**Six-legged walking robot kit of drinking straws**

**Who and why**
- For schools and workshop leaders with children of about ten and up.
- Children build a walking animal, see how its legs work, then pull it apart and build another.

**Use**
- Walks on smooth tables and floors, indoors and dry, at 30 mm/s or more.
- Carries a paper costume of up to 20 g.
- Runs on 3 V from loose household cells and takes about 0.5 W. One set lasts at least 8 hours of walking.
- The cells are shut away from fingers.
- Travels between schools in a car, at up to 50 °C.

**Size and mass**
- At most 230 mm long, 90 mm wide and 110 mm high, in any position of the legs.
- At most 150 g with cells, without the costume.

**Rough handling**
- A caught foot may stall it, but must not damage it.
- It can be picked up by any one leg.
- A finger pushing the battery holder sideways with 20 N must not dislodge it.

**Must fit**
- Ordinary polypropylene drinking straws, 6 mm outside, with a 0.25 mm wall. Schools buy these themselves.

**Building**
- Goes together by hand, without glue or screws, and comes apart again.
- The workshop leader may solder wires.

**Volume and cost**
- 150 kits a year.
- At most €12 a kit for material, bought parts and machine time.

**Who makes it**
- A small maker workshop with filament and resin printers, a laser cutter, a small mill and lathe, saws and a soldering bench. Moulders, sheet-metal shops and component dealers are a phone call away.

The designer's answer:

**What the brief asks of the drive**

At the mass limit, with costume, the walker weighs 170 g, or 1.7 N. Children will hold its feet, so the motor's stall torque, not the weight, loads the legs. The €12 limit rules out a motor for each leg: six small servos at about €2.50 use it up before a controller is bought.

So one motor drives all six legs. I take a yellow TT gear motor with a shaft end on each side. At 3 V the 1:48 version gives about 100 rpm and stalls at 0.04 N·m. The 1:120 version would turn at 40 rpm; with 30 mm a turn that is 20 mm/s, too slow.

**Six feet from two cranks**

Three coupled cranks on each side would need gears, belts or coupling rods. Instead, each side has one crank whose pin carries two links. One runs forward to the top of the front leg, the other back to the top of the rear leg. Those legs rock on cross axles, through about 36° and 37°. The middle leg is fixed square to the rear link, so its foot runs round an oval about 30 mm long and 19 mm high.

The crank's throw is 11 mm. If the whole weight hung on it, it would need 1.7 N × 11 mm = 0.019 N·m, under half the stall torque. I estimate 0.009 N·m r.m.s. with the costume, against 0.01 N·m that the motor can give steadily. A 15 mm throw would drive the crank's arm into the clip that holds the battery box.

**Motor above, battery below**

Two AA cells give 3 V. At 0.15 A and roughly 2,000 mAh they last about 13 hours; AAA cells, with half that, miss the 8 hours. A bought box of 68 × 33 × 18 mm, with lid and switch, encloses them.

With the box behind the motor and the same frame straws, the rear axle moves back some 60 mm and the walker grows to about 260 mm. Set crosswise, the 68 mm box doesn't fit in the 57.8 mm between the middle legs' straws. So it hangs under the motor, lid and switch to the floor.

A flat tray lies between the two. A saddle-shaped clip goes over the gearbox, and 1.5 mm catches at the ends of its legs carry the box. A leaf spring in the tray presses box and gearbox apart, which takes up the play. The clip starts 5 mm behind the shaft's axis, so the crank's 8.4 mm hub turns clear of it.

**Joining straws without glue**

Polypropylene hardly takes glue, and screws are excluded. The connectors hold the straws on barbed pegs, 10 mm long except on the crank. The shank stretches the 5.5 mm straw bore by about 2% and the barbs by about 4.5%, and the straw closes in behind their square backs.

Every joint of the linkage is a ring, 9 mm outside and 4 mm wide, with a 6.4 mm bore, running dry on a straw. A cap's stem fills that straw out to 6.1 mm, which leaves 0.3 mm of play. The cap keeps the rings on outside; inside, a toothed collar does so on the pins and a loose spacer on the axles. The same cap serves as a foot.

**What a caught foot does**

In mid-stride the middle toe moves about 15 mm per radian of crank, so stall puts 0.04 / 0.015 = 2.7 N on it. The straw's section modulus is 6.2 mm³. At the peg's tip, 36 mm from the toe, that gives 2.7 × 36 / 6.2 = 16 MPa, about half of PP's yield. The elbow at the crank pin has a web for this moment.

An outer foot is worse. In mid-swing the crank pushes the knee with 0.04 / 0.011 = 3.6 N, the held foot answers with 4.1 N, and the hip takes 7.7 N. Alone, the rear axle's straw would then see 7.7 × 25 / 6.2 = 31 MPa, which is about yield. So a core of 5 mm aluminium rod lies in each axle, between the caps' stems. The bare straw would bend about 0.9 mm at the core's end; the core, with its play, stops it at about 0.6 mm, which leaves the straw 0.6 / 0.9 × 31 = 21 MPa. Even the whole moment would put only 7.7 × 25 / 12.3 = 16 MPa on the core. At the front, the axle's overhang turns the 7.7 N into 7.7 × 38.1 / 13.2 = 22 N along one frame straw.

**Printing, and why PETG**

Moulding loses on cost: one €2,000 tool adds €13 to each of 150 kits, and there are nine plastic shapes. All nine are filament printed. Common printing resins are too brittle for springs and barbs. PLA softens not far above 50 °C and creeps in press fits, so the material is PETG.

Printing shapes the parts:
- Rings print flat, with layers along their pegs. The pegs are flattened underneath to lie on the bed.
- The tray prints on its top face, with layers along pegs and spring.
- The clip prints on its end, so each layer runs round the saddle.
- The crank stands on its hub, with only the arm supported.
- Caps stand on their flanges, and collars lie flat.

The crank's socket fits the shaft's two flats, which carry the torque. Six small pointed ribs crush to take up the play.

Of the other pieces made in the shop, thirty are straw cut to length, including four loose spacers of a wider 7.5 mm straw that keep the hips out from the frame. The last two are the axles' cores, sawn from aluminium rod.

**Wires**

The red lead runs from the switch to the motor's upper tab, the black one from the cells to the lower tab. Both leave the box at its rear and are soldered. There is no board, plug or fuse.

**Building and rebuilding**

1. Push the frame straws on the bare tray, then the axles with their gripping rings.
2. Lay this on the box and the motor on top, and snap the clip over them. Solder the leads, then fit cells and lid.
3. Build legs and links on the bench, then stack the knees and crank pins, each closed with a cap and a collar.
4. Slide on the spacers, press each crank on the shaft, lead the hips over the axles and cap the ends. Each axle gets its core before its second cap.

To change a frame straw, take the clip off first. To cap a crank pin, take the crank off: its arm shouldn't bear the push.

**Check against the brief**

- Length 230 mm: met. The outermost reaches of front and rear feet are 203 mm apart, and they don't occur together.
- Width 90 mm: met, 81.2 mm over the rear feet.
- Height 110 mm: met, about 93 mm with the cranks down and the nose up.
- Mass 150 g: estimated at 135 g, with 5 g of it in the axles' cores; to be weighed.
- Speed 30 mm/s: about 40 mm/s expected under load; to be tested.
- Costume 20 g: peak torque is covered by the sum above; steady running to be tested.
- 3 V: met. Power: 0.15 A × 3 V = 0.45 W, to be measured.
- 8 hours: about 13 by the cells' capacity; to be tested as the voltage falls.
- Cells shut away: met, by the box's sliding lid.
- Caught foot: missed on paper. The middle leg has margin in mid-stride, and with the cores a held outer foot brings the rear axle's straw to about two thirds of yield in mid-swing, but the linkage's leverage grows near the ends. How soon the straw creases, and whether the frame straws' pegs hold 22 N, is to be tested; a creased straw is cheap to replace, but the brief allows no damage. Before release the forces near the ends of the swing must be worked out for axles, legs, links and pegs. A long stall also heats the motor, and no fuse cuts it off; one small enough to trip at a stall's 0.5 A, or less on worn cells, would slow the walk and still might not trip. Before release a thermal cut-out on the motor must end a long stall, and a resettable fuse in the red lead, close to the box, must cut off a short; heating and speed are to be tested with both. Still to be worked out are the cut-out's opening temperature, from the motor's heat in a walk and in a stall, the fuse's rating at 50 °C, and a seat for each; the fuse's must leave it free to swell as it trips. The model doesn't yet have the thermal cut-out or the fuse.
- Lifting by one leg: 1.7 N, against an estimated 15 N for a new collar; to be tested. The bending of the frame straws, with the body held out level by one leg, must be worked out first.
- 20 N on the box: one stop on the tray and one leg of the clip take it, on the side it is pushed toward. How far that leg bends, and whether the 1.5 mm catches then still hold, is to be worked out and tested.
- 50 °C: PETG and PP stand it, as PETG softens only near 80 °C. How far the preloaded leaf spring creeps is to be worked out; the grip of the press fits afterwards is to be tested.
- 6 mm straws: met for frame, pins, axles, legs and links. The four spacers need a wider straw, which has to come with the kit.
- No glue or screws: met. By hand: to be tested. I estimate 40 to 60 N to push a straw on its peg, which is hard work for a ten-year-old; if it proves too hard, the pegs and barbs must become thinner. The pull that takes a straw off again has yet to be estimated.
- €12 and 150 kits a year: not costed. The printing time of a kit's 46 pieces must be added up before release, for the cost and for the shop's capacity. One motor, no controller, printed connectors and cut straws keep the cost down.

Other trade-offs: with both cranks in step the body rocks, and the middle feet clear the floor by only about 3 mm, so it needs smooth ground. Collar teeth dent the straw, so a reused pin grips less. That stays open: unless it still bears a lift by one leg, each rebuild needs freshly cut pins.

design.py (build123d, millimetres) builds the pieces and their assembly, and ends with product, the parts list, where each made piece names the folder of its shop programs. Its other words: bodies: what moves as one, the first standing still; joins: how the copies of a body hold; joints: a tree, each at 0 in the pose drawn; stops: copies that meet at the end of a range; loops: pins that close a linkage; cables: drawn only; order: each copy with the way it comes from, and how far; show: about six seconds of the product at work; limbs: a latch, tab or flap that bends as part of its piece; yearly: how many are made in a year; spec: the ratings, loads, sizes and flows of such a product; drives: what moves each axis; balances: it walks, flies, swims or balances.

FILE: design.py
"""Six-legged walker of drinking straws and printed connectors, driven by one TT gear motor."""

import math

from build123d import *


# Body sizes are measured from the middle of the motor's shaft: x to the tail, y across, z up.

# Straws
STRAW_D = 6
STRAW_WALL = 0.25
STRAW_BORE = STRAW_D - 2 * STRAW_WALL
SPACER_D = 7.5
SPACER_WALL = 0.5
LEG_STRAW = 25
MIDDLE_STRAW = 45
FRONT_LINK_STRAW = 40
REAR_LINK_STRAW = 74
FRONT_FRAME_STRAW = 41
REAR_FRAME_STRAW = 32
CORE_D = 5  # an aluminium rod in each axle, which passes the dents of the tight eyes
CORE_PLAY = 0.4  # in length, between the caps' stems

# Pegs: a shank that carries the straw, and barbs that hold it
PEG_D = STRAW_BORE + 0.1  # it stretches the straw's cut end 1.8%
BARB_D = STRAW_BORE + 0.25  # 4.5% at a crest only, half of where PP yields; a peg 0.15 small still grips a bore 0.05 large
PEG_FLAT = 2.4  # from the axis to the flat that a peg is printed on
FLAT_GAIN = 0.05  # such a peg is this much thicker, to have the girth of a round one (17.6 and 18.0 in a bore of 17.3)
BARB_H = 0.25  # of its square back, behind which the straw closes in
BARB_LAND = 0.4  # one bead, so that the crest prints to size
BARB_RAMP = 1
BARB_RELIEF = 0.8
FIRST_BARB = 3.5  # from the straw's end
PEG_L = 10  # to the lead-in at its tip

# Connectors
RING_D = 9
RING_W = 4
RUNNING_PLAY = 0.3
RING_BORE = PEG_D + 2 * STRAW_WALL + RUNNING_PLAY  # every ring runs on a straw that a cap's stem fills out to 6.1
LEAD_IN = 0.3
NECK = 5.2  # from a ring's axis to the shoulder that its straw stops on
PEG_RISE = PEG_FLAT - RING_W / 2  # a peg lies this far outboard of its ring's middle, so that its flat is narrow
END_PLAY = 0.2  # between the rings on a pin
HIP_PLAY = 0.3  # between a spacer and its hip
PRINT_SLIP = 0.3
PUSH_FIT = 0.2  # a printed hole comes out 0.1 to 0.2 small
EYE_RIBS = 3  # they take up an axle's play, and let its caps push it to the middle
COLLAR_TEETH = 6  # so close together that the straw's wall can't bow out between them
RIB_D = STRAW_D - 0.3  # over the crests of ribs and teeth, which dent the straw
RIB_L = 1.2  # of a crest
RIB_ARC = 24
TIP_D = RIB_D - 2 * STRAW_WALL  # the dent can't pass a peg's tip, which so stops a collar
ELBOW_ANGLE = 90
FLANGE_T = 1
CORE_HOLE = 2.5

GEARBOX_NOSE = -11.3
GEARBOX_TAIL = 26.3
GEARBOX_W = 18.8
GEARBOX_H = 22.5
GEARBOX_R = 5
GEARBOX_HOLE_X = 20.5
GEARBOX_HOLE_PITCH = 17.5
GEARBOX_HOLE_D = 3
GEARBOX_SEAM = 0.3
MOTOR_EDGE = 0.5
STUD_X = 11  # the gearbox's locating stud
STUD_D = 4
STUD_H = 2
SOCKET_D = 22
SOCKET_W = 17.2
SOCKET_END = 37
CAN_D = 20.2
CAN_W = 15.1
CAN_END = 45.5
END_CAP_END = 50
KEY_L = 2.5  # the end cap's keys, in notches of the can
KEY_W = 5
KEY_T = 1
BOSS_D = 10
BOSS_END = 51
TAB_X = 47.5
TAB_Z = 5.3
TAB_W = 2.2
TAB_T = 0.4
TAB_L = 2
HOOK_X = 33
HOOK_SIZE = 2
STRAP_T = 0.8
STRAP_W = 8
STRAP_TONGUE = 4
SHAFT_D = 5.4
SHAFT_FLATS = 3.7
SHAFT_END = GEARBOX_W / 2 + 9
SHAFT_HOLE = 2
SHAFT_HOLE_DEPTH = 7

# Crank
THROW = 11
CRANK_ANGLE = 212  # from +x toward +z
HUB_D = 8.4
HUB_L = 9.4
HUB_FLOOR = 1  # the shaft's end stops on it
HUB_VENT = 1.2
CRUSH_RIB_PITCH = 2.4  # two pointed ribs on each flat of the socket, and one on each round side
CRUSH_RIB_L = 3.5  # from the floor, so that the socket's mouth isn't spread
CRUSH_RIB_H = 0.4  # from its foot in the wall
CRUSH = 0.06  # across the shaft; about 0.2 as printed
ARM_T = 2
ARM_END_D = 6.6
CRANK_Y = SHAFT_END + HUB_FLOOR  # so that the arm clears the clip

# Tray
TRAY_FRONT = -11.2
TRAY_REAR = 58.5
TRAY_W = 24.4
TRAY_T = 4.5
TRAY_SEAT = 1  # depth of the gearbox's seat
TRAY_RIM = 1.6
TRAY_REAR_WALL = 6
TRAY_RIB_X = 43
TRAY_NOTCH = 9  # in the cross ribs, clear of the motor
TRAY_NOTCH_H = 1.75
LEDGE_W = 1.5
TONGUE_W = 14.4  # a leaf spring under the gearbox: it holds the gearbox up to the clip's roof and the box down on its catches
TONGUE_T = 2
TONGUE_PRELOAD = 0.8  # its pad is drawn so far into the box, and presses with about 4.5 N at 8 MPa
PAD_X = 11
PAD_L = 3
BOX_GAP = 0.5  # between tray and box: the travel that lets the catches snap under
BOX_STOP_H = 3.5
SIDE_STOP_X = 50  # beside the switch
SIDE_STOP_L = 6
SIDE_STOP_T = 2
TRAY_HOLE_D = 2
TRAY_HOLE_Y = 10
FRONT_FRAME_Y = 7
REAR_FRAME_Y = 9
FRONT_FRAME_GAP = 1.8  # from the tray to the straw's end
REAR_FRAME_GAP = 0.5
TRAY_TOP = -GEARBOX_H / 2 + TRAY_SEAT
TRAY_BOTTOM = TRAY_TOP - TRAY_T
FRAME_Z = TRAY_TOP - PEG_FLAT
SEAT_FRONT = GEARBOX_NOSE + GEARBOX_R - math.sqrt(GEARBOX_R**2 - (GEARBOX_R - TRAY_SEAT) ** 2)  # the rim touches the round nose
TONGUE_TOP = TRAY_BOTTOM + TONGUE_T
TONGUE_ROOT = SEAT_FRONT + TRAY_TOP - TONGUE_TOP

# Battery box for two IEC LR6 cells
SLIP = 0.2
BOX_L = 68
BOX_W = 33
BOX_H = 18
BOX_X = 22.5
BOX_WALL = 1.6
BOX_R = 1.5
LID_T = 1.6
LID_L = 56
LID_W = 31
LID_BEVEL = 0.8
KNOB_X = 28
KNOB_TRAVEL = 3
CELL_D = 14.3
CELL_L = 50.3
CELL_PIP_D = 5.1
CELL_PIP_H = 1.2
CELL_Y = 7.4
CONTACT_T = 0.4
CONTACT_W = 10
CONTACT_SPRING = 2.5  # as the cell presses it
CONTACT_COIL_D = 7
CONTACT_WIRE = 0.6
LEAD_D = 1.2
TAG_Y = 3.5
TAG_Z = 6
SWITCH_L = 4.4
SWITCH_W = 8.6
SWITCH_H = 5
SWITCH_PIN = 0.8
KNOB_L = 3.4
KNOB_W = 4.8
SLIDER_T = 0.6
SLIDER_W = 10
BOX_TOP = TRAY_BOTTOM - BOX_GAP
BOX_BOTTOM = BOX_TOP - BOX_H
BAY_START = -BOX_L / 2 + BOX_WALL
BAY_END = BAY_START + 2 * CONTACT_T + CONTACT_SPRING + CELL_L
PARTITION_END = BAY_END + BOX_WALL
CELL_Z = BOX_WALL + CELL_D / 2
SWITCH_Z = BOX_H - BOX_WALL - SLIDER_T - SWITCH_H
TAG_END = KNOB_X - SWITCH_PIN / 2

# Clip
CLIP_FRONT = 5
CLIP_REAR = 28.5
CLIP_TOP_T = 3.5
CLIP_CHEEK_T = 3
CLIP_LEG_T = 1.6
CLIP_KNEE_Z = -5  # where the cheeks start to spread
CLIP_KNEE_R = 20
CLIP_SHOULDER_R = 4
CLIP_EDGE = 0.8
CLIP_BEVEL = 1.5  # depth of the bevels on the cheeks' upright edges
CLIP_FRONT_BEVEL = 2
CLIP_REAR_BEVEL = 4
CATCH = 1.5  # square, under the box's rim and clear of its lid
CATCH_LAND = 0.4
CATCH_H = 2.4
LUG_D = 6
LUG_X = 6.3
LUG_PITCH = 7.6
LUG_HOLE = 3

# Linkage: two layers of rings on each side; the links run square to the pins
INNER_Y = 31.5
LAYER = RING_W + END_PLAY
OUTER_Y = INNER_Y + LAYER
COLLAR_Y = INNER_Y - LAYER
CAP_SEAT = RING_W / 2 + END_PLAY  # from the last ring's middle to the straw's end
THIGH = LEG_STRAW + 2 * NECK
FRONT_LINK = FRONT_LINK_STRAW + 2 * NECK
REAR_LINK = REAR_LINK_STRAW + 2 * NECK
FRONT_AXLE = 2 * (INNER_Y + CAP_SEAT)
REAR_AXLE = 2 * (OUTER_Y + CAP_SEAT)
CRANK_PIN = OUTER_Y + CAP_SEAT - CRANK_Y
KNEE_PIN = 3 * LAYER
STEM_L = OUTER_Y + CAP_SEAT - COLLAR_Y - RIB_L / 2  # a cap's stem runs under both rings, up to the collar's teeth
CRANK_PEG_L = COLLAR_Y - RIB_L / 2 - CRANK_Y  # and the crank's peg up to their other side
FRONT_CORE = FRONT_AXLE - 2 * (STEM_L + LEAD_IN) - CORE_PLAY
REAR_CORE = REAR_AXLE - 2 * (STEM_L + LEAD_IN) - CORE_PLAY
FRONT_EYE_Y = FRONT_FRAME_Y - PEG_RISE
REAR_EYE_Y = REAR_FRAME_Y - PEG_RISE
FRONT_SPACER = INNER_Y - FRONT_EYE_Y - RING_W - HIP_PLAY
REAR_SPACER = OUTER_Y - REAR_EYE_Y - RING_W - HIP_PLAY

X, Y, Z = Vector(1, 0, 0), Vector(0, 1, 0), Vector(0, 0, 1)
SIDES = {"near": -1, "far": 1}


def turned(way, degrees):
    """A direction in the side view, turned from +x toward +z."""
    return way.rotate(Axis.Y, -degrees)


def knee(pin, link, hip):
    """Where a link from the crank pin meets the top of the leg that rocks on this hip."""
    span = hip - pin
    angle = math.degrees(math.acos((link**2 + span.length**2 - THIGH**2) / (2 * link * span.length)))
    return pin + turned(span.normalized(), math.copysign(angle, span.X)) * link


CRANK_WAY = turned(X, CRANK_ANGLE)
PIN = CRANK_WAY * THROW
FRONT_HIP = Vector(TRAY_FRONT - FRONT_FRAME_GAP - FRONT_FRAME_STRAW - NECK, 0, FRAME_Z)
REAR_HIP = Vector(TRAY_REAR + REAR_FRAME_GAP + REAR_FRAME_STRAW + NECK, 0, FRAME_Z)
FRONT_KNEE = knee(PIN, FRONT_LINK, FRONT_HIP)
REAR_KNEE = knee(PIN, REAR_LINK, REAR_HIP)
FRONT_LINK_WAY = (FRONT_KNEE - PIN).normalized()
REAR_LINK_WAY = (REAR_KNEE - PIN).normalized()
FRONT_LEG_WAY = (FRONT_HIP - FRONT_KNEE).normalized()
REAR_LEG_WAY = (REAR_HIP - REAR_KNEE).normalized()
MIDDLE_LEG_WAY = turned(REAR_LINK_WAY, -ELBOW_ANGLE)

# With the cranks down it stands nose up, on the front edges of its middle and rear feet.
MIDDLE_TOE = PIN + MIDDLE_LEG_WAY * (NECK + MIDDLE_STRAW + FLANGE_T) + turned(MIDDLE_LEG_WAY, -90) * RING_D / 2
REAR_TOE = REAR_HIP + REAR_LEG_WAY * (NECK + LEG_STRAW + FLANGE_T) + turned(REAR_LEG_WAY, -90) * RING_D / 2
NOSE_UP = math.degrees(math.atan2((REAR_TOE - MIDDLE_TOE).Z, (REAR_TOE - MIDDLE_TOE).X))
BODY = Pos(0, 0, -turned(MIDDLE_TOE, -NOSE_UP).Z) * Rot(0, NOSE_UP, 0)
BOX = BODY * Pos(BOX_X, 0, BOX_TOP) * Rot(180, 0, 0)  # lid and switch face the floor


# ---------------------------------------------------------------- straws


def straw(length, d=STRAW_D, wall=STRAW_WALL):
    with BuildPart() as tube:
        with BuildSketch():
            Circle(d / 2)
            Circle(d / 2 - wall, mode=Mode.SUBTRACT)
        extrude(amount=length)
    return tube.part


def make_leg_straw():
    return straw(LEG_STRAW)


def make_middle_straw():
    return straw(MIDDLE_STRAW)


def make_front_link_straw():
    return straw(FRONT_LINK_STRAW)


def make_rear_link_straw():
    return straw(REAR_LINK_STRAW)


def make_front_frame_straw():
    return straw(FRONT_FRAME_STRAW)


def make_rear_frame_straw():
    return straw(REAR_FRAME_STRAW)


def make_front_axle():
    return straw(FRONT_AXLE)


def make_rear_axle():
    return straw(REAR_AXLE)


def make_crank_pin():
    return straw(CRANK_PIN)


def make_knee_pin():
    return straw(KNEE_PIN)


def make_front_spacer():
    return straw(FRONT_SPACER, SPACER_D, SPACER_WALL)


def make_rear_spacer():
    return straw(REAR_SPACER, SPACER_D, SPACER_WALL)


def axle_core(length):
    """A rod that stiffens an axle's straw."""
    with BuildPart() as core:
        with BuildSketch():
            Circle(CORE_D / 2)
        extrude(amount=length)
        chamfer(core.edges().filter_by(GeomType.CIRCLE), LEAD_IN)
    return core.part


def make_front_core():
    return axle_core(FRONT_CORE)


def make_rear_core():
    return axle_core(REAR_CORE)


# ---------------------------------------------------------------- printed pieces


def round_peg(length, first_barb=None, gain=0):
    """A peg along z, from the straw's end at z = 0, with a barb at its tip and, if given."""
    shank, crest, tip = (PEG_D + gain) / 2, (BARB_D + gain) / 2, TIP_D / 2
    root = crest - BARB_H
    last_barb = length - BARB_RAMP - BARB_LAND
    backs = [first_barb, last_barb] if first_barb else [last_barb]
    outline = [(0, 0), (shank, 0), (shank, backs[0] - BARB_RELIEF)]
    for z in backs:
        outline += [(root, z), (crest, z), (crest, z + BARB_LAND), (tip if z == last_barb else root, z + BARB_LAND + BARB_RAMP)]
    with BuildPart() as peg:
        with BuildSketch(Plane.XZ):
            Polygon(*outline, (tip - LEAD_IN, length + LEAD_IN), (0, length + LEAD_IN), align=None)
        revolve(axis=Axis.Z)
    return peg.part


def flat_peg(neck):
    """A neck along x with a peg beyond it, flat underneath so that it lies on the printer's bed."""
    barbed = round_peg(PEG_L, FIRST_BARB, FLAT_GAIN)
    with BuildPart() as peg:
        with Locations((neck, 0, 0)):
            add(barbed, rotation=(0, 90, 0))
        split(bisect_by=Plane.XY.offset(-PEG_FLAT), keep=Keep.TOP)
        with Locations((0, 0, -PEG_FLAT)):
            Box(neck, STRAW_D, RING_W, align=(Align.MIN, Align.CENTER, Align.MIN))
    return peg.part


def grip_rib(barbed):
    """One rib of a tight bore, with a lead-in at each end; a barbed one has a square back toward +z."""
    root, crest, half = RING_BORE / 2 + LEAD_IN, RIB_D / 2, RING_W / 2 - LEAD_IN
    with BuildPart() as rib:
        with BuildSketch(Plane.XZ):
            Polygon((root, -half), (root, RIB_L / 2 if barbed else half), (crest, RIB_L / 2), (crest, -RIB_L / 2), align=None)
        revolve(axis=Axis.Z, revolution_arc=RIB_ARC)
    return rib.part


def connector(peg_angles, ribs=0, barbed=False, web=False):
    """A ring about z with a peg at each angle."""
    peg, rib = flat_peg(NECK), grip_rib(barbed)
    with BuildPart() as ring:
        Cylinder(RING_D / 2, RING_W)
        with Locations((0, 0, PEG_RISE)):
            for angle in peg_angles:
                add(peg, rotation=(0, 0, angle))
        if web:
            with BuildSketch():  # it carries the middle leg's moment into the rear link
                Polygon((0, 0), (NECK, STRAW_D / 2), Vector(NECK, -STRAW_D / 2).rotate(Axis.Z, peg_angles[-1]), align=None)
            extrude(amount=RING_W / 2, both=True)
        Hole(RING_BORE / 2)
        mouths = ring.edges().filter_by(GeomType.CIRCLE).filter_by(lambda e: abs(e.radius - RING_BORE / 2) < 0.01)
        chamfer(mouths, LEAD_IN)
        if ribs:
            with PolarLocations(0, ribs, start_angle=180 / ribs - RIB_ARC / 2):
                add(rib)
    return ring.part


def make_eye():
    return connector([0])


def make_tight_eye():
    return connector([0], ribs=EYE_RIBS)


def make_hip():
    return connector([0, 180])


def make_elbow():
    return connector([0, ELBOW_ANGLE], web=True)


def make_collar():
    """It goes on with its -z face first, and its teeth bite against the way back."""
    return connector([], ribs=COLLAR_TEETH, barbed=True)


def make_cap():
    """Closes a pin or an axle, and is the foot of a leg. The straw's end lies at z = 0."""
    stem = round_peg(STEM_L)
    with BuildPart() as cap:
        with BuildSketch():
            Circle(RING_D / 2)
        extrude(amount=-FLANGE_T)
        add(stem)
        Hole(CORE_HOLE / 2)
        chamfer(cap.faces().sort_by(Axis.Z)[0].inner_wires()[0].edges(), LEAD_IN)
    return cap.part


def crush_rib():
    """A pointed rib down the socket, its point on the z axis and toward -x, with a lead-in at its lower end."""
    with BuildPart() as rib:
        for z, point in ((0, 0), (BARB_RAMP - CRUSH_RIB_L, 0), (-CRUSH_RIB_L, CRUSH_RIB_H / 2)):
            with BuildSketch(Plane.XY.offset(z)):
                Polygon((point, 0), (CRUSH_RIB_H, point - CRUSH_RIB_H), (CRUSH_RIB_H, CRUSH_RIB_H - point), align=None)
        loft(ruled=True)
    return rib.part


def make_crank():
    """The arm's outer face lies at z = 0, the hub below it and the peg above."""
    peg, rib = round_peg(CRANK_PEG_L, FIRST_BARB), crush_rib()
    with BuildPart() as crank:
        with BuildSketch():
            lean = math.degrees(math.asin((HUB_D - ARM_END_D) / 2 / THROW))
            touch = Vector(0, 1).rotate(Axis.Z, -lean)
            a, b = touch * HUB_D / 2, X * THROW + touch * ARM_END_D / 2
            with BuildLine():
                Line(a, b)
                ThreePointArc(b, (THROW + ARM_END_D / 2, 0), (b.X, -b.Y))
                Line((b.X, -b.Y), (a.X, -a.Y))
                ThreePointArc((a.X, -a.Y), (-HUB_D / 2, 0), a)
            make_face()
        extrude(amount=ARM_T, dir=-Z)
        with BuildSketch():
            Circle(HUB_D / 2)
        extrude(amount=-HUB_L)
        with Locations((THROW, 0)):
            add(peg)
            Hole(CORE_HOLE / 2)
        Hole(HUB_VENT / 2)
        with BuildSketch(Plane.XY.offset(-HUB_FLOOR)):  # TT motor shaft, 5.4 with two flats 3.7 apart; the flats carry the torque
            Circle((SHAFT_D + PUSH_FIT) / 2)
            Rectangle(HUB_D, SHAFT_FLATS + PUSH_FIT, mode=Mode.INTERSECT)
        extrude(amount=-HUB_L, mode=Mode.SUBTRACT)
        chamfer(crank.faces().sort_by(Axis.Z)[0].inner_wires()[0].edges(), LEAD_IN)
        with Locations((0, 0, -HUB_FLOOR)):
            with PolarLocations((SHAFT_D - CRUSH) / 2, 2):
                add(rib)
            with PolarLocations((SHAFT_FLATS - CRUSH) / 2, 2, start_angle=90):
                with GridLocations(0, CRUSH_RIB_PITCH, 1, 2):
                    add(rib)
    return crank.part


def make_tray():
    """An open frame between motor and battery box, with a peg for each frame straw."""
    seat_front, seat_rear = SEAT_FRONT, GEARBOX_TAIL  # no play: the rim wedges the gearbox's nose, and its tail meets the cross rib
    bay_front, bay_rear = seat_rear + TRAY_RIM, TRAY_REAR - TRAY_REAR_WALL
    left = (Align.MIN, Align.CENTER)
    front_peg, rear_peg = flat_peg(FRONT_FRAME_GAP), flat_peg(REAR_FRAME_GAP)
    front_stop, rear_stop = BOX_X - BOX_L / 2 - PRINT_SLIP, BOX_X + BOX_L / 2 + PRINT_SLIP
    with BuildPart() as tray:
        with BuildSketch(Plane.XY.offset(TRAY_BOTTOM)):
            with Locations((TRAY_FRONT, 0)):
                Rectangle(TRAY_REAR - TRAY_FRONT, TRAY_W, align=left)
            with Locations((seat_front, 0)):  # the gearbox's seat
                Rectangle(seat_rear - seat_front, GEARBOX_W + 2 * PRINT_SLIP, align=left, mode=Mode.SUBTRACT)
            with Locations((bay_front, 0)):  # the bay under the motor
                Rectangle(bay_rear - bay_front, TRAY_W - 2 * TRAY_RIM, align=left, mode=Mode.SUBTRACT)
            with Locations((TRAY_RIB_X, 0)):
                Rectangle(TRAY_RIM, TRAY_W)
            with Locations((TRAY_REAR - TRAY_REAR_WALL / 2, 0)):
                with GridLocations(0, 2 * TRAY_HOLE_Y, 1, 2):
                    Circle(TRAY_HOLE_D / 2, mode=Mode.SUBTRACT)
        extrude(amount=TRAY_T)
        with BuildSketch(Plane.YZ.offset(seat_front)):  # two ledges at 45 degrees, for the gearbox's chamfered edges
            wall, ledge = GEARBOX_W / 2 + PRINT_SLIP, -GEARBOX_H / 2 + MOTOR_EDGE + PRINT_SLIP
            Polygon((wall, ledge), (wall - LEDGE_W, ledge - LEDGE_W), (wall - LEDGE_W, TRAY_BOTTOM), (wall, TRAY_BOTTOM), align=None)
            mirror(about=Plane.YZ)
        extrude(amount=seat_rear - seat_front)
        with BuildSketch(Plane.XZ):  # the tongue with its pad
            tip, pad = PAD_X + PAD_L / 2, BOX_TOP - TONGUE_PRELOAD
            Polygon(
                (seat_front, TRAY_BOTTOM), (PAD_X - PAD_L / 2, TRAY_BOTTOM), (PAD_X - PAD_L / 6, pad), (PAD_X + PAD_L / 6, pad),
                (tip, TRAY_BOTTOM), (tip, TONGUE_TOP), (TONGUE_ROOT, TONGUE_TOP), (seat_front, TRAY_TOP), align=None,
            )
        extrude(amount=TONGUE_W / 2, both=True)
        with BuildSketch(Plane.XZ):  # its root runs from rail to rail
            Polygon((seat_front, TRAY_BOTTOM), (TONGUE_ROOT, TRAY_BOTTOM), (TONGUE_ROOT, TONGUE_TOP), (seat_front, TRAY_TOP), align=None)
        extrude(amount=TRAY_W / 2, both=True)
        with BuildSketch(Plane.XY.offset(TRAY_TOP)):
            with Locations((seat_rear, 0)):
                Rectangle(bay_rear - seat_rear, TRAY_NOTCH, align=left)
        extrude(amount=-TRAY_NOTCH_H, mode=Mode.SUBTRACT)
        for side in SIDES.values():
            with Locations((TRAY_FRONT, side * FRONT_FRAME_Y, FRAME_Z)):
                add(front_peg, rotation=(0, 180, 0))
            with Locations((TRAY_REAR, side * REAR_FRAME_Y, FRAME_Z)):
                add(rear_peg, rotation=(180, 0, 0))
        with BuildSketch(Plane.XY.offset(FRAME_Z)):  # four stops that hold the battery box lengthwise
            for y, x0, x1 in ((FRONT_FRAME_Y, TRAY_FRONT - FRONT_FRAME_GAP, front_stop), (REAR_FRAME_Y, rear_stop, TRAY_REAR + REAR_FRAME_GAP)):
                with Locations((x0, y), (x0, -y)):
                    Rectangle(x1 - x0, STRAW_D, align=left)
        extrude(amount=TRAY_BOTTOM - BOX_STOP_H - FRAME_Z)
        with BuildSketch(Plane.YZ.offset(SIDE_STOP_X)):  # two that hold it sideways
            inner, top, end = (BOX_W + PRINT_SLIP) / 2, TRAY_BOTTOM + SIDE_STOP_T, TRAY_BOTTOM - BOX_STOP_H
            Polygon(
                (TRAY_W / 2, top), (TRAY_W / 2, TRAY_BOTTOM), (inner, TRAY_BOTTOM), (inner, end + 2 * LEAD_IN),
                (inner + 2 * LEAD_IN, end), (inner + SIDE_STOP_T, end), (inner + SIDE_STOP_T, top), align=None,
            )
            mirror(about=Plane.YZ)
        extrude(amount=SIDE_STOP_L / 2, both=True)
    return tray.part


def make_clip():
    """A springy saddle over gearbox and tray, whose catches carry the battery box. To open it, spread its legs."""
    roof, top = GEARBOX_H / 2, GEARBOX_H / 2 + CLIP_TOP_T
    cheek, flank, leg = (GEARBOX_W + PRINT_SLIP) / 2, (TRAY_W + PRINT_SLIP) / 2, BOX_W / 2
    outer_cheek, outer_leg = cheek + CLIP_CHEEK_T, leg + CLIP_LEG_T
    shoulder, tip = BOX_TOP - BOX_R / 4, BOX_BOTTOM - CATCH_H
    with BuildPart() as clip:
        with BuildSketch(Plane.YZ.offset(CLIP_FRONT)) as profile:
            with BuildLine():
                Polyline(
                    (0, top), (outer_cheek, top), (outer_cheek, CLIP_KNEE_Z), (outer_leg, shoulder), (outer_leg, tip),
                    (leg, tip), (leg - CATCH, BOX_BOTTOM - CATCH_LAND), (leg - CATCH, BOX_BOTTOM), (leg, BOX_BOTTOM),  # lead-in and catch
                    (leg, TRAY_BOTTOM - BOX_R / 4), (leg - BOX_R / 4, TRAY_BOTTOM), (flank + 2 * LEAD_IN, TRAY_BOTTOM),  # a solid shoulder beside the tray
                    (flank, TRAY_BOTTOM + 2 * LEAD_IN), (flank, TRAY_TOP + 2 * LEAD_IN), (cheek, CLIP_KNEE_Z), (cheek, roof), (0, roof),
                )
                mirror(about=Plane.YZ)
            make_face()
            for y, z, radius in ((outer_cheek, top, CLIP_EDGE), (outer_cheek, CLIP_KNEE_Z, CLIP_KNEE_R), (outer_leg, shoulder, CLIP_SHOULDER_R)):
                fillet([profile.vertices().sort_by_distance((side * y, z))[0] for side in SIDES.values()], radius)
        extrude(amount=CLIP_REAR - CLIP_FRONT)
        for end, run in ((CLIP_FRONT, CLIP_FRONT_BEVEL), (CLIP_REAR, -CLIP_REAR_BEVEL)):  # the bevels run out at the shoulders
            for side in SIDES.values():
                for z, y in ((top, outer_cheek), (CLIP_KNEE_Z, outer_cheek), (shoulder, outer_leg + CLIP_BEVEL)):
                    with BuildSketch(Plane.XY.offset(z)):
                        corners = [(end - run, y - 2 * CLIP_BEVEL), (end + 2 * run, y + CLIP_BEVEL), (end - run, y + CLIP_BEVEL)]
                        Polygon([(u, side * v) for u, v in corners][::side * (1 if run > 0 else -1)], align=None)
                loft(ruled=True, mode=Mode.SUBTRACT)
        with BuildSketch(Plane.XY.offset(roof)):  # the roof's front edge is set back between the cheeks
            with Locations((CLIP_FRONT, 0)):
                Rectangle(2 * (LUG_X - CLIP_FRONT), 2 * LUG_PITCH)
        extrude(amount=CLIP_TOP_T, mode=Mode.SUBTRACT)
        with BuildSketch(Plane.XY.offset(roof)):  # three lugs, the outer two with a hole
            with Locations((LUG_X, 0)):
                with GridLocations(0, LUG_PITCH, 1, 3):
                    Circle(LUG_D / 2)
        extrude(amount=CLIP_TOP_T)
        with BuildSketch(Plane.XY.offset(roof)):
            with Locations((LUG_X, 0)):
                with GridLocations(0, 2 * LUG_PITCH, 1, 2):
                    Circle(LUG_HOLE / 2)
        extrude(amount=CLIP_TOP_T, mode=Mode.SUBTRACT)
        with BuildSketch(Plane.XY.offset(STUD_D / 2 + 2 * PRINT_SLIP)):  # a groove in the far cheek for the gearbox's stud
            half = (STUD_D + PRINT_SLIP) / 2
            Polygon(
                (STUD_X + half, 0), (STUD_X + half, cheek + STUD_H), (STUD_X - half, cheek + STUD_H),
                (STUD_X - half - STUD_H, cheek), (STUD_X - half - STUD_H, 0), align=None,
            )
        extrude(amount=TRAY_BOTTOM, mode=Mode.SUBTRACT)
    return clip.part


# ---------------------------------------------------------------- gear motor (bought)


def flatted(d, width):
    """A round section with two flats, as of a 130-size motor."""
    with BuildSketch() as section:
        Circle(d / 2)
        Rectangle(width, 2 * d, mode=Mode.INTERSECT)
    return section.sketch


def make_gearbox():
    length, middle = GEARBOX_TAIL - GEARBOX_NOSE, (GEARBOX_TAIL + GEARBOX_NOSE) / 2
    with BuildPart() as box:
        with BuildSketch(Plane.XZ) as outline:
            with Locations((middle, 0)):
                Rectangle(length, GEARBOX_H)
            fillet(outline.vertices().group_by(Axis.X)[0], GEARBOX_R)
        extrude(amount=GEARBOX_W / 2, both=True)
        sides = box.faces().sort_by(Axis.Y)
        chamfer(sides[0].edges() + sides[-1].edges(), MOTOR_EDGE)
        with BuildSketch(Plane.XZ):  # seam of the two halves
            with Locations((middle, 0)):
                Rectangle(length, GEARBOX_H)
            with Locations((middle + GEARBOX_R, 0)):
                RectangleRounded(length + 2 * (GEARBOX_R - GEARBOX_SEAM), GEARBOX_H - 2 * GEARBOX_SEAM, GEARBOX_R - GEARBOX_SEAM, mode=Mode.SUBTRACT)
        extrude(amount=GEARBOX_SEAM, mode=Mode.SUBTRACT)
        extrude(Plane.YZ.offset(GEARBOX_TAIL) * flatted(SOCKET_D, SOCKET_W), amount=SOCKET_END - GEARBOX_TAIL)
        extrude(Plane.YZ.offset(GEARBOX_TAIL) * flatted(CAN_D, CAN_W), amount=SOCKET_END - GEARBOX_TAIL, mode=Mode.SUBTRACT)
        with Locations(*[(HOOK_X, side * (SOCKET_W + STRAP_T) / 2, 0) for side in SIDES.values()]):
            Box(HOOK_SIZE, STRAP_T, HOOK_SIZE)  # hooks for the strap
        with BuildSketch(Plane.XZ.offset(-GEARBOX_W / 2)):
            with Locations((STUD_X, 0)):
                Circle(STUD_D / 2)
        extrude(amount=-STUD_H)
        with BuildSketch(Plane.XZ):
            Circle((SHAFT_D + SLIP) / 2)
            with Locations((GEARBOX_HOLE_X, 0)):
                with GridLocations(0, GEARBOX_HOLE_PITCH, 1, 2):
                    Circle(GEARBOX_HOLE_D / 2)
        extrude(amount=GEARBOX_W, both=True, mode=Mode.SUBTRACT)
    return box.part


def end_cap_keys():
    with BuildSketch() as keys:
        Circle(CAN_D / 2)
        Circle(CAN_D / 2 - KEY_T, mode=Mode.SUBTRACT)
        Rectangle(KEY_W, 2 * CAN_D, mode=Mode.INTERSECT)
    return keys.sketch


def make_motor_can():
    with BuildPart() as can:
        extrude(Plane.YZ.offset(GEARBOX_TAIL) * flatted(CAN_D, CAN_W), amount=CAN_END - GEARBOX_TAIL)
        extrude(Plane.YZ.offset(CAN_END) * end_cap_keys(), amount=-KEY_L, mode=Mode.SUBTRACT)
    return can.part


def make_motor_end_cap():
    with BuildPart() as cap:
        extrude(Plane.YZ.offset(CAN_END) * flatted(CAN_D, CAN_W), amount=END_CAP_END - CAN_END)
        chamfer(cap.faces().sort_by(Axis.X)[-1].edges(), MOTOR_EDGE)
        extrude(Plane.YZ.offset(CAN_END) * end_cap_keys(), amount=-KEY_L)
        with BuildSketch(Plane.YZ.offset(END_CAP_END)):
            Circle(BOSS_D / 2)  # rear bearing
        extrude(amount=BOSS_END - END_CAP_END)
    return cap.part


def make_motor_tab():
    with BuildPart() as tab:
        Box(TAB_W, TAB_L, TAB_T, align=(Align.CENTER, Align.MAX, Align.CENTER))
    return tab.part


def make_motor_strap():
    start = HOOK_X - HOOK_SIZE
    with BuildPart() as strap:
        with BuildSketch(Plane.XZ):
            with Locations((start, 0)):
                Rectangle(SOCKET_END - start, STRAP_TONGUE, align=(Align.MIN, Align.CENTER))
            with Locations((SOCKET_END, 0)):
                Rectangle(BOSS_END + STRAP_T - SOCKET_END, STRAP_W, align=(Align.MIN, Align.CENTER))
            with Locations((HOOK_X, 0)):
                Rectangle(HOOK_SIZE, HOOK_SIZE, mode=Mode.SUBTRACT)
        extrude(amount=SOCKET_W / 2 + STRAP_T, both=True)
        fillet(strap.edges().filter_by(Axis.Z).group_by(Axis.X)[-1], 2 * STRAP_T)
        with BuildSketch():
            RectangleRounded(2 * BOSS_END, SOCKET_W, STRAP_T)
        extrude(amount=STRAP_W, both=True, mode=Mode.SUBTRACT)
    return strap.part


def make_motor_shaft():
    with BuildPart() as shaft:
        with BuildSketch():
            Circle(SHAFT_D / 2)
            Rectangle(2 * SHAFT_D, SHAFT_FLATS, mode=Mode.INTERSECT)
        extrude(amount=SHAFT_END, both=True)
        Cylinder(SHAFT_D / 2, GEARBOX_W + 2 * END_PLAY)  # round in its bearings
        with Locations((0, 0, SHAFT_END), (0, 0, -SHAFT_END)):
            Cylinder(SHAFT_HOLE / 2, 2 * SHAFT_HOLE_DEPTH, mode=Mode.SUBTRACT)
    return shaft.part


# ---------------------------------------------------------------- battery box (bought) and cells
# The box's back lies on z = 0; the lid slides off toward -x and the leads leave at +x.


def dovetail(play):
    with BuildPart() as tail:
        with BuildSketch(Plane.YZ.offset(-BOX_L / 2)):
            with Locations((0, BOX_H)):
                Trapezoid(LID_W - 2 * play, LID_T, math.degrees(math.atan2(LID_T, LID_BEVEL)), align=(Align.CENTER, Align.MAX))
        extrude(amount=LID_L - play)
    return tail.part


def make_battery_case():
    corner = (Align.MIN, Align.CENTER, Align.MIN)
    inside, depth = BOX_W - 2 * BOX_WALL, BOX_H - BOX_WALL - LID_T
    lid_room = dovetail(0)
    with BuildPart() as case:
        with BuildSketch():
            RectangleRounded(BOX_L, BOX_W, BOX_R)
        extrude(amount=BOX_H)
        fillet(case.faces().sort_by(Axis.Z)[0].edges(), BOX_R / 2)
        with Locations((BAY_START, 0, BOX_WALL)):  # the cells' bay
            Box(BAY_END - BAY_START, inside, depth, align=corner, mode=Mode.SUBTRACT)
        with Locations((PARTITION_END, 0, BOX_WALL)):  # the switch's room
            Box(BOX_L / 2 - BOX_WALL - PARTITION_END, inside, depth, align=corner, mode=Mode.SUBTRACT)
        with BuildSketch(Plane.YZ.offset(BAY_START)):  # a rim that seats the bridge contact
            with Locations((0, CELL_Z)):
                Rectangle(inside, CELL_D)
                RectangleRounded(2 * CELL_Y + CONTACT_W, CONTACT_W, 1, mode=Mode.SUBTRACT)
        extrude(amount=CONTACT_T)
        with Locations((PARTITION_END, 0, SWITCH_Z - BOX_WALL)):  # the switch's cradle
            Box(BOX_L / 2 - BOX_WALL - PARTITION_END, SWITCH_W + 2 * BOX_WALL, SWITCH_H + BOX_WALL, align=corner)
        with Locations((KNOB_X - SWITCH_L / 2, 0, SWITCH_Z)):
            Box(SWITCH_L, SWITCH_W, SWITCH_H, align=corner, mode=Mode.SUBTRACT)
        with Locations((KNOB_X, 0, SWITCH_Z)):
            Box(2 * SWITCH_PIN, SWITCH_W, 2 * BOX_WALL, mode=Mode.SUBTRACT)
        add(lid_room, mode=Mode.SUBTRACT)
        with Locations((KNOB_X, 0, BOX_H)):  # the knob's slot
            Box(KNOB_L + SLIP, KNOB_W + KNOB_TRAVEL, 2 * BOX_WALL, mode=Mode.SUBTRACT)
        with BuildSketch(Plane.YZ.offset(BAY_END)):  # slits for the contacts' tags
            with Locations((TAG_Y, TAG_Z), (-TAG_Y, TAG_Z)):
                Rectangle(TAB_W, CONTACT_T)
        extrude(amount=BOX_WALL, mode=Mode.SUBTRACT)
        with BuildSketch(Plane.YZ.offset(BOX_L / 2)):  # holes for the leads
            with Locations((TAG_Y, TAG_Z), (0, TAG_Z)):
                Circle(LEAD_D / 2 + SLIP)
        extrude(amount=-BOX_WALL, mode=Mode.SUBTRACT)
    return case.part


def make_battery_lid():
    blank = dovetail(SLIP / 2)
    with BuildPart() as lid:
        add(blank)
        with Locations((-BOX_L / 2 + 10, 0, BOX_H)):
            with GridLocations(2, 0, 5, 1):
                Box(0.8, 14, 1, mode=Mode.SUBTRACT)  # grip for the thumb
    return lid.part


def make_switch():
    with BuildPart() as switch:
        with Locations((KNOB_X, 0, SWITCH_Z)):
            Box(SWITCH_L, SWITCH_W, SWITCH_H, align=(Align.CENTER, Align.CENTER, Align.MIN))
            with Locations((0, -TAG_Y), (0, 0)):  # one pin on the plus contact's tag, one for the red lead
                Box(SWITCH_PIN, SWITCH_PIN, SWITCH_Z - TAG_Z + SWITCH_PIN, align=(Align.CENTER, Align.CENTER, Align.MAX))
    return switch.part


def make_switch_knob():
    with BuildPart() as knob:
        with Locations((KNOB_X, -KNOB_TRAVEL / 2, BOX_H)):
            Box(KNOB_L, KNOB_W, 2 * BOX_WALL + SLIDER_T)
        with Locations((KNOB_X, -KNOB_TRAVEL / 2, BOX_H - BOX_WALL - SLIDER_T / 2)):
            Box(SWITCH_L + 1, SLIDER_W, SLIDER_T - SLIP / 2)  # the slider, shut in between switch and case
        with Locations((KNOB_X, -KNOB_TRAVEL / 2, BOX_H + BOX_WALL)):
            Box(SWITCH_L, 1, 1, mode=Mode.SUBTRACT)
    return knob.part


def contact(x, way, ys, spring_y=None, tag=False):
    wall = Plane.YZ.offset(x)
    with BuildPart() as plate:
        with BuildSketch(wall):
            with Locations((sum(ys) / len(ys), CELL_Z)):
                RectangleRounded(max(ys) - min(ys) + CONTACT_W, CONTACT_W, 1)
        extrude(amount=way * CONTACT_T)
        if spring_y is not None:
            with BuildSketch(wall):
                with Locations((spring_y, CELL_Z)):
                    Circle(CONTACT_COIL_D / 2)
                    Circle(CONTACT_COIL_D / 2 - CONTACT_WIRE, mode=Mode.SUBTRACT)
            extrude(amount=way * (CONTACT_T + CONTACT_SPRING))
        if tag:
            with BuildSketch(wall):
                with Locations((math.copysign(TAG_Y, ys[0]), TAG_Z)):
                    Rectangle(TAB_W, CONTACT_T)
            extrude(amount=TAG_END - x)
    return plate.part


def make_bridge_contact():
    return contact(BAY_START, 1, [-CELL_Y, CELL_Y], spring_y=-CELL_Y)


def make_plus_contact():
    return contact(BAY_END, -1, [-CELL_Y], tag=True)


def make_minus_contact():
    return contact(BAY_END, -1, [CELL_Y], spring_y=CELL_Y, tag=True)


def make_cell():
    """IEC LR6 (AA), its minus end on z = 0."""
    with BuildPart() as cell:
        with BuildSketch():
            Circle(CELL_D / 2)
        extrude(amount=CELL_L - CELL_PIP_H)
        chamfer(cell.edges().filter_by(GeomType.CIRCLE), 0.4)
        with BuildSketch():
            Circle(CELL_PIP_D / 2)
        extrude(amount=CELL_L)
    return cell.part


# ---------------------------------------------------------------- places


def ring_at(point, y, peg_way=X):
    """A connector with its bore across the body, its flat side inward and its first peg along peg_way."""
    return BODY * Location(Plane(point + Y * y, x_dir=peg_way, z_dir=Y * math.copysign(1, y)))


def along(point, y, way, start=0):
    """A straw or cap whose axis runs along way, from start beyond the point."""
    return BODY * Location(Plane(point + Y * y + way * start, z_dir=way))


def on_peg(point, y, way, start=NECK):
    """A straw or foot in line with a peg of the connector at this point."""
    return along(point, y + math.copysign(PEG_RISE, y), way, start)


def spot(point, y=0, place=BODY):
    return list((place * Pos(Vector(point) + Y * y)).position)


def heading(way):
    return list(turned(Vector(way), -NOSE_UP))

# Hip, knee, direction down the leg, layer and side of legs 1 to 4
LEGS = [(hip, top, way, side * y, side)
        for hip, top, way, y in ((FRONT_HIP, FRONT_KNEE, FRONT_LEG_WAY, INNER_Y), (REAR_HIP, REAR_KNEE, REAR_LEG_WAY, OUTER_Y))
        for side in SIDES.values()]

if __name__ == "__main__":
    both = SIDES.values()
    eye, tight_eye, hip_ring, elbow, collar, cap, crank = make_eye(), make_tight_eye(), make_hip(), make_elbow(), make_collar(), make_cap(), make_crank()
    leg_straw, cell, tab = make_leg_straw(), make_cell(), make_motor_tab()
    assembly = Compound(children=[
        BODY * make_tray(),  # Tray-1
        BODY * make_clip(),  # Clip-1
        BODY * make_gearbox(),  # Gearbox-1
        BODY * make_motor_can(),  # Motor can-1
        BODY * make_motor_end_cap(),  # Motor end cap-1
        *[BODY * Pos(TAB_X, -CAN_W / 2, z) * tab for z in (TAB_Z, -TAB_Z)],  # Motor tab
        BODY * make_motor_strap(),  # Motor strap-1
        ring_at(Vector(), 0, CRANK_WAY) * make_motor_shaft(),  # Motor shaft-1
        BOX * make_battery_case(),  # Battery case-1
        BOX * make_battery_lid(),  # Battery lid-1
        BOX * make_switch(),  # Slide switch-1
        BOX * make_switch_knob(),  # Switch knob-1
        BOX * make_bridge_contact(),  # Bridge contact-1
        BOX * make_plus_contact(),  # Plus contact-1
        BOX * make_minus_contact(),  # Minus contact-1
        BOX * Pos(BAY_END - CONTACT_T - CELL_L, -CELL_Y, CELL_Z) * Rot(0, 90, 0) * cell,  # Cell-1
        BOX * Pos(BAY_START + CONTACT_T + CELL_L, CELL_Y, CELL_Z) * Rot(0, -90, 0) * cell,  # Cell-2
        *[on_peg(FRONT_HIP, s * FRONT_EYE_Y, X) * make_front_frame_straw() for s in both],  # Front frame straw
        *[on_peg(REAR_HIP, s * REAR_EYE_Y, -X) * make_rear_frame_straw() for s in both],  # Rear frame straw
        *[ring_at(FRONT_HIP, s * FRONT_EYE_Y, X) * tight_eye for s in both],  # Tight eye
        *[ring_at(REAR_HIP, s * REAR_EYE_Y, -X) * tight_eye for s in both],  # Tight eye
        along(FRONT_HIP, -FRONT_AXLE / 2, Y) * make_front_axle(),  # Front axle-1
        along(REAR_HIP, -REAR_AXLE / 2, Y) * make_rear_axle(),  # Rear axle-1
        along(FRONT_HIP, -FRONT_CORE / 2, Y) * make_front_core(),  # Front core-1
        along(REAR_HIP, -REAR_CORE / 2, Y) * make_rear_core(),  # Rear core-1
        *[along(FRONT_HIP, s * FRONT_EYE_Y, Y * s, RING_W / 2) * make_front_spacer() for s in both],  # Front spacer
        *[along(REAR_HIP, s * REAR_EYE_Y, Y * s, RING_W / 2) * make_rear_spacer() for s in both],  # Rear spacer
        *[BODY * Location(Plane(Y * s * CRANK_Y, x_dir=CRANK_WAY, z_dir=Y * s)) * crank for s in both],  # Crank
        *[along(PIN, s * CRANK_Y, Y * s) * make_crank_pin() for s in both],  # Crank pin
        *[ring_at(hip, y, way) * hip_ring for hip, top, way, y, s in LEGS],  # Hip
        *[on_peg(hip, y, -way) * leg_straw for hip, top, way, y, s in LEGS],  # Leg straw
        *[on_peg(hip, y, way) * leg_straw for hip, top, way, y, s in LEGS],  # Leg straw
        *[along(top, s * COLLAR_Y, Y * s, -RING_W / 2) * make_knee_pin() for hip, top, way, y, s in LEGS],  # Knee pin
        *[along(top, s * COLLAR_Y, Y * -s) * collar for hip, top, way, y, s in LEGS],  # Collar
        *[along(PIN, s * COLLAR_Y, Y * s) * collar for s in both],  # Collar
        *[ring_at(PIN, s * OUTER_Y, FRONT_LINK_WAY) * eye for s in both],  # Eye
        *[on_peg(PIN, s * OUTER_Y, FRONT_LINK_WAY) * make_front_link_straw() for s in both],  # Front link straw
        *[ring_at(FRONT_KNEE, s * OUTER_Y, -FRONT_LINK_WAY) * eye for s in both],  # Eye
        *[ring_at(PIN, s * INNER_Y, way) * elbow for s, way in zip(both, (MIDDLE_LEG_WAY, REAR_LINK_WAY))],  # Elbow
        *[on_peg(PIN, s * INNER_Y, REAR_LINK_WAY) * make_rear_link_straw() for s in both],  # Rear link straw
        *[ring_at(REAR_KNEE, s * INNER_Y, -REAR_LINK_WAY) * eye for s in both],  # Eye
        *[ring_at(top, y, way) * eye for hip, top, way, y, s in LEGS],  # Eye
        *[on_peg(PIN, s * INNER_Y, MIDDLE_LEG_WAY) * make_middle_straw() for s in both],  # Middle straw
        *[along(hip, y, Y * -s, -CAP_SEAT) * cap for hip, top, way, y, s in LEGS],  # Cap
        *[along(top, s * OUTER_Y, Y * -s, -CAP_SEAT) * cap for hip, top, way, y, s in LEGS],  # Cap
        *[on_peg(hip, y, -way, -NECK - LEG_STRAW) * cap for hip, top, way, y, s in LEGS],  # Cap
        *[along(PIN, s * OUTER_Y, Y * -s, -CAP_SEAT) * cap for s in both],  # Cap
        *[on_peg(PIN, s * INNER_Y, -MIDDLE_LEG_WAY, -NECK - MIDDLE_STRAW) * cap for s in both],  # Cap
    ])

# ---------------------------------------------------------------- product

PRINTED = ["Tray", "Clip", "Crank", "Eye", "Tight eye", "Hip", "Elbow", "Collar", "Cap"]
STRAWS = ["Leg straw", "Middle straw", "Front link straw", "Rear link straw", "Front frame straw", "Rear frame straw",
          "Front axle", "Rear axle", "Crank pin", "Knee pin", "Front spacer", "Rear spacer"]
CORES = ["Front core", "Rear core"]
MOTOR = "TT gear motor 1:48, 3-6 V, 200 rpm, shaft on both sides, plain nose"
HOLDER = "battery holder with lid and switch 2 x AA, 68 x 33 x 18, 3 V"

pieces = {
    **{name: {"folder": name.lower().replace(" ", "_"), "material": "PETG", "finish": "white plastic"} for name in PRINTED},
    # A straw's thin wall stretches over the barbs and gives way to the ribs, as a hose does; the spacers grip nothing.
    **{name: {"folder": name.lower().replace(" ", "_"), "material": "PP", "finish": "black plastic", "flexible": "spacer" not in name} for name in STRAWS},
    **{name: {"folder": name.lower().replace(" ", "_"), "material": "aluminium", "finish": "aluminium"} for name in CORES},
    "Gearbox": {"bought": MOTOR, "material": "abs", "finish": "yellow plastic", "grams": 11},
    "Motor can": {"bought": MOTOR, "material": "zinc steel", "finish": "zinc steel", "grams": 15.5},
    "Motor end cap": {"bought": MOTOR, "material": "nylon", "finish": "black plastic", "grams": 1.5},
    "Motor tab": {"bought": MOTOR, "material": "copper", "finish": "copper", "grams": 0.02},
    "Motor strap": {"bought": MOTOR, "material": "pc", "finish": "clear", "grams": 0.4, "flexible": True},
    "Motor shaft": {"bought": MOTOR, "material": "nylon", "finish": "white plastic", "grams": 1},
    "Battery case": {"bought": HOLDER, "material": "abs", "finish": "black plastic", "grams": 14},
    "Battery lid": {"bought": HOLDER, "material": "abs", "finish": "black plastic", "grams": 3},
    "Slide switch": {"bought": HOLDER, "material": "steel", "finish": "zinc steel", "grams": 0.5},
    "Switch knob": {"bought": HOLDER, "material": "abs", "finish": "black plastic", "grams": 0.1},
    "Bridge contact": {"bought": HOLDER, "material": "steel", "finish": "nickel", "grams": 0.9},
    "Plus contact": {"bought": HOLDER, "material": "steel", "finish": "nickel", "grams": 0.3},
    "Minus contact": {"bought": HOLDER, "material": "steel", "finish": "nickel", "grams": 0.5},
    "Cell": {"bought": "CELL AA", "finish": "zinc steel", "grams": 23},
}

# Copies of each limb. Legs count 1 to 4 (front near, front far, rear near, rear far), sides 1 and 2 (near, far).
MOTOR_CASE = ["Gearbox-1", "Motor can-1", "Motor end cap-1", "Motor tab-1", "Motor tab-2", "Motor strap-1"]
BOX_CASE = ["Battery case-1", "Slide switch-1", "Bridge contact-1", "Plus contact-1", "Minus contact-1"]


def put(copies, way, travel=30):
    return {"put": copies.split(", "), "from": heading(way), "travel": travel}


def swing(hip, top, link):
    """How far the crank rocks a leg each way from where it stands, in degrees about +y."""
    knees = [knee(turned(PIN, angle), link, hip) for angle in range(360)]
    angles = [math.degrees(math.asin((top - hip).cross(k - hip).Y / THIGH**2)) for k in knees]
    return [math.floor(min(angles)), math.ceil(max(angles))]


def pushed(*chain):
    """Push fits from each copy to the next, held by barbs or ribs."""
    return [[a, b, "press"] for a, b in zip(chain, chain[1:])]


bodies = {"frame": ["Tray-1", "Clip-1", *MOTOR_CASE, *BOX_CASE], "crank": ["Motor shaft-1"], "lid": ["Battery lid-1"], "knob": ["Switch knob-1"]}
joins = [["Clip-1", "Battery case-1", "snap"]]
joints = [
    {"name": "crank", "type": "hinge", "on": "frame", "moves": "crank", "at": spot((0, 0, 0)), "axis": [0, -1, 0]},
    {"name": "switch", "type": "slide", "on": "frame", "moves": "knob", "at": spot((KNOB_X, 0, BOX_H), place=BOX), "axis": [0, -1, 0], "range": [0, KNOB_TRAVEL]},
    {"name": "lid", "type": "slide", "on": "frame", "moves": "lid", "at": spot((0, 0, BOX_H), place=BOX), "axis": heading(-X), "range": [0, LID_L], "comes_out": True},
]
loops = []
# The tray's tongue is drawn free. The box bends it up 2.6 degrees, and 4 while the catches snap under.
tongue = {
    "name": "tongue", "of": "Tray-1", "at": spot((TONGUE_ROOT + SLIP, 0, TONGUE_TOP - TONGUE_T / 2)), "axis": [0, -1, 0], "range": [0, 4],
    "box": [[TONGUE_ROOT + SLIP, -TONGUE_W / 2 - SLIP, BOX_TOP - TONGUE_PRELOAD - SLIP], [PAD_X + PAD_L, TONGUE_W / 2 + SLIP, TONGUE_TOP + SLIP]],
}
order = [
    # An axle gets its eyes on the bench; the frame straws set their spacing, and spacers, hips and caps centre it.
    {"group": "front axle", "steps": [{"put": ["Front axle-1"]}, put("Tight eye-1", -Y, 40), put("Tight eye-2", Y, 40)]},
    {"group": "rear axle", "steps": [{"put": ["Rear axle-1"]}, put("Tight eye-3", -Y, 40), put("Tight eye-4", Y, 40)]},
    # Straws and axles are pressed on and pulled off with the tray bare, held by its rails: its stops only locate the box.
    {"group": "chassis", "steps": [
        {"put": ["Tray-1"]},
        put("Front frame straw-1, Front frame straw-2", -X),
        put("Rear frame straw-1, Rear frame straw-2", X),
        put("@front axle", -X),
        put("@rear axle", X)]},
    {"put": [*BOX_CASE, "Switch knob-1"]},
    put("@chassis", Z),
    put(", ".join([*MOTOR_CASE, "Motor shaft-1"]), Z),
    put("Clip-1", Z, 60),
    put("Cell-1, Cell-2", -Z),
    put("Battery lid-1", -X, BOX_L),
]

for n, (side, s) in enumerate(SIDES.items(), 1):
    out = Y * s
    front_link = [f"Eye-{n}", f"Front link straw-{n}", f"Eye-{n + 2}"]
    rear_link = [f"Eye-{n + 4}", f"Rear link straw-{n}", f"Elbow-{n}", f"Middle straw-{n}", f"Cap-{n + 14}"]
    bodies["crank"] += [f"Crank-{n}", f"Crank pin-{n}", f"Collar-{n + 4}", f"Cap-{n + 12}"]
    bodies[f"{side} front link"], bodies[f"{side} rear link"] = front_link, rear_link
    joins += pushed(*front_link) + pushed(*rear_link)
    joins += pushed("Motor shaft-1", f"Crank-{n}", f"Crank pin-{n}", f"Cap-{n + 12}") + pushed(f"Collar-{n + 4}", f"Crank pin-{n}")
    joins += pushed("Tray-1", f"Front frame straw-{n}", f"Tight eye-{n}", "Front axle-1", f"Cap-{n}")
    joins += pushed("Tray-1", f"Rear frame straw-{n}", f"Tight eye-{n + 2}", "Rear axle-1", f"Cap-{n + 2}")
    for end, k, layer, length in (("front", n, OUTER_Y, FRONT_LINK), ("rear", n + 2, INNER_Y, REAR_LINK)):
        hip, top, way, y, _ = LEGS[k - 1]
        link, leg, pin = f"{side} {end} link", f"{side} {end} leg", f"{side} {end} knee pin"
        chain = [f"Cap-{k + 8}", f"Leg straw-{k + 4}", f"Hip-{k}", f"Leg straw-{k}", f"Eye-{k + 6}"]
        knee_pin = [f"Collar-{k}", f"Knee pin-{k}", f"Cap-{k + 4}"]
        bodies[leg], bodies[pin] = chain, knee_pin
        joins += pushed(*chain) + pushed(*knee_pin)
        joints += [
            {"name": f"{side} {end} pin", "type": "hinge", "on": "crank", "moves": link, "at": spot(PIN, s * layer), "axis": [0, 1, 0]},
            {"name": f"{side} {end} hip", "type": "hinge", "on": "frame", "moves": leg, "at": spot(hip, y), "axis": [0, 1, 0], "range": swing(hip, top, length)},
            {"name": f"{side} {end} knee", "type": "hinge", "on": leg, "moves": pin, "at": spot(top, y), "axis": [0, 1, 0]},  # the pin floats in both eyes
        ]
        loops.append({"between": [link, pin], "at": spot(top, s * layer), "axis": [0, 1, 0]})
        order.append({"group": leg, "steps": [
            {"put": [f"Hip-{k}"]}, put(f"Leg straw-{k}", -way), put(f"Leg straw-{k + 4}", way),
            put(f"Cap-{k + 8}", way), put(f"Eye-{k + 6}", -way)]})
    order += [
        {"group": f"{side} front link", "steps": [{"put": [front_link[1]]}, put(front_link[0], -FRONT_LINK_WAY), put(front_link[2], FRONT_LINK_WAY)]},
        {"group": f"{side} rear link", "steps": [
            {"put": [rear_link[2]]}, put(rear_link[1], REAR_LINK_WAY), put(rear_link[0], REAR_LINK_WAY),
            put(rear_link[3], MIDDLE_LEG_WAY), put(rear_link[4], MIDDLE_LEG_WAY)]},
        # A knee is stacked on the bench, on its cap: pin, outer ring, inner ring, and the collar down to its stop.
        *[{"group": f"{side} {end} limb", "steps": [
            {"put": [f"Cap-{k + 4}"]}, put(f"Knee pin-{k}", -out),
            put(f"@{side} {end} {outer}", -out), put(f"@{side} {end} {inner}", -out), put(f"Collar-{k}", -out)]}
          for end, k, outer, inner in (("front", n, "link", "leg"), ("rear", n + 2, "leg", "link"))],
        # A crank pin is stacked and capped on the bench too, the arm's end backed right under it and the hub hanging free.
        {"group": f"{side} crank", "steps": [
            {"put": [f"Crank-{n}"]}, put(f"Crank pin-{n}", out), put(f"Collar-{n + 4}", out),
            put(f"@{side} rear limb", out), put(f"@{side} front limb", out), put(f"Cap-{n + 12}", out)]},
        put(f"Front spacer-{n}, Rear spacer-{n}", out, 40),
        put(f"@{side} crank", out),  # pressed by its hub, the shaft's far end backed; half way on, the hips are led over their axles
        *([put("Front core-1, Rear core-1", out, 70)] if side == "far" else []),  # the near caps are on by then, and stop them
        put(f"Cap-{n}, Cap-{n + 2}", out),  # the other hand backs the axle's far end
    ]


def lead(colour, *points):
    return {"d": LEAD_D, "finish": f"{colour} plastic", "through": [["frame", spot(point), heading(Vector(way).normalized())] for point, way in points]}


STALL_TORQUE = 0.04
LEAD_Z = BOX_TOP - TAG_Z
BOX_END = BOX_X + BOX_L / 2
TAB_Y = -(CAN_W + TAB_L) / 2

product = {
    "name": "Six-legged walker",
    "yearly": 150,
    "pieces": pieces,
    "bodies": bodies,
    "joins": joins,
    "joints": joints,
    "loops": loops,
    "limbs": [tongue],
    "stops": [
        {"joint": "switch", "at": 0, "between": ["Switch knob-1", "Battery case-1"]},
        {"joint": "switch", "at": KNOB_TRAVEL, "between": ["Switch knob-1", "Battery case-1"]},
        {"joint": "lid", "at": 0, "between": ["Battery lid-1", "Battery case-1"]},
    ],
    # At 3 V the gear motor gives half of its 200 rpm and of its 0.08 N m at stall; a quarter of that is its steady load.
    "drives": [{"joint": "crank", "by": ["Gearbox-1", "Motor shaft-1"], "rated": STALL_TORQUE / 4, "peak": STALL_TORQUE, "speed": 600}],
    # A stride asks 0.013 N m at most and 0.008 on average (r.m.s.), and carries it about 30 mm.
    "balances": True,
    # One rail: two AA cells in series, 3 V, 0.15 A running and 0.5 A stalled; no driver, sensor or board.
    # Plus contact, slide switch, red lead, upper motor tab; lower motor tab, black lead, minus contact. The leads are soldered on.
    "cables": [
        lead("red", ((BOX_X + KNOB_X + SWITCH_PIN / 2, 0, LEAD_Z), X), ((BOX_END + 1, 0, LEAD_Z), X), ((63, 1, -15), (0, 0.2, 1)), ((57.5, 5, 0), (-1, 0.2, 2)),
             ((54, 5.5, 10), (-1, 0, 4)), ((50.5, -1.5, 17), (-0.4, -1, 0)), ((TAB_X, TAB_Y, 10), -Z), ((TAB_X, TAB_Y, TAB_Z + TAB_T / 2), -Z)),
        lead("black", ((BOX_X + TAG_END, -TAG_Y, LEAD_Z), X), ((BOX_END + 1, -TAG_Y, LEAD_Z), X), ((63.5, -TAG_Y, -14.5), Z),
             ((58, -5.5, -9), (-1, -0.5, 0)), ((TAB_X, TAB_Y, -TAB_Z - TAB_T / 2), (-1, 0, 0.6))),
    ],
    "order": order,
    "show": [{"move": {"switch": KNOB_TRAVEL}, "seconds": 0.5}, {"move": {"crank": 2160}, "seconds": 5, "steady": True}, {"move": {"switch": 0}, "seconds": 0.5}],
    "spec": {
        "grams": 135,
        "volts": 3,
        "watts": 0.5,
        "loads": [
            {"joint": "crank", "newton_metres": STALL_TORQUE},
            {"on": "Cap-15", "newtons": 2.7, "way": heading(-X), "at": spot(MIDDLE_TOE, -INNER_Y - PEG_RISE)},  # a middle foot is held, and stalls the motor
            {"on": "Battery case-1", "newtons": 20, "way": [0, 1, 0]},  # a finger pushes the box sideways
        ],
    },
}
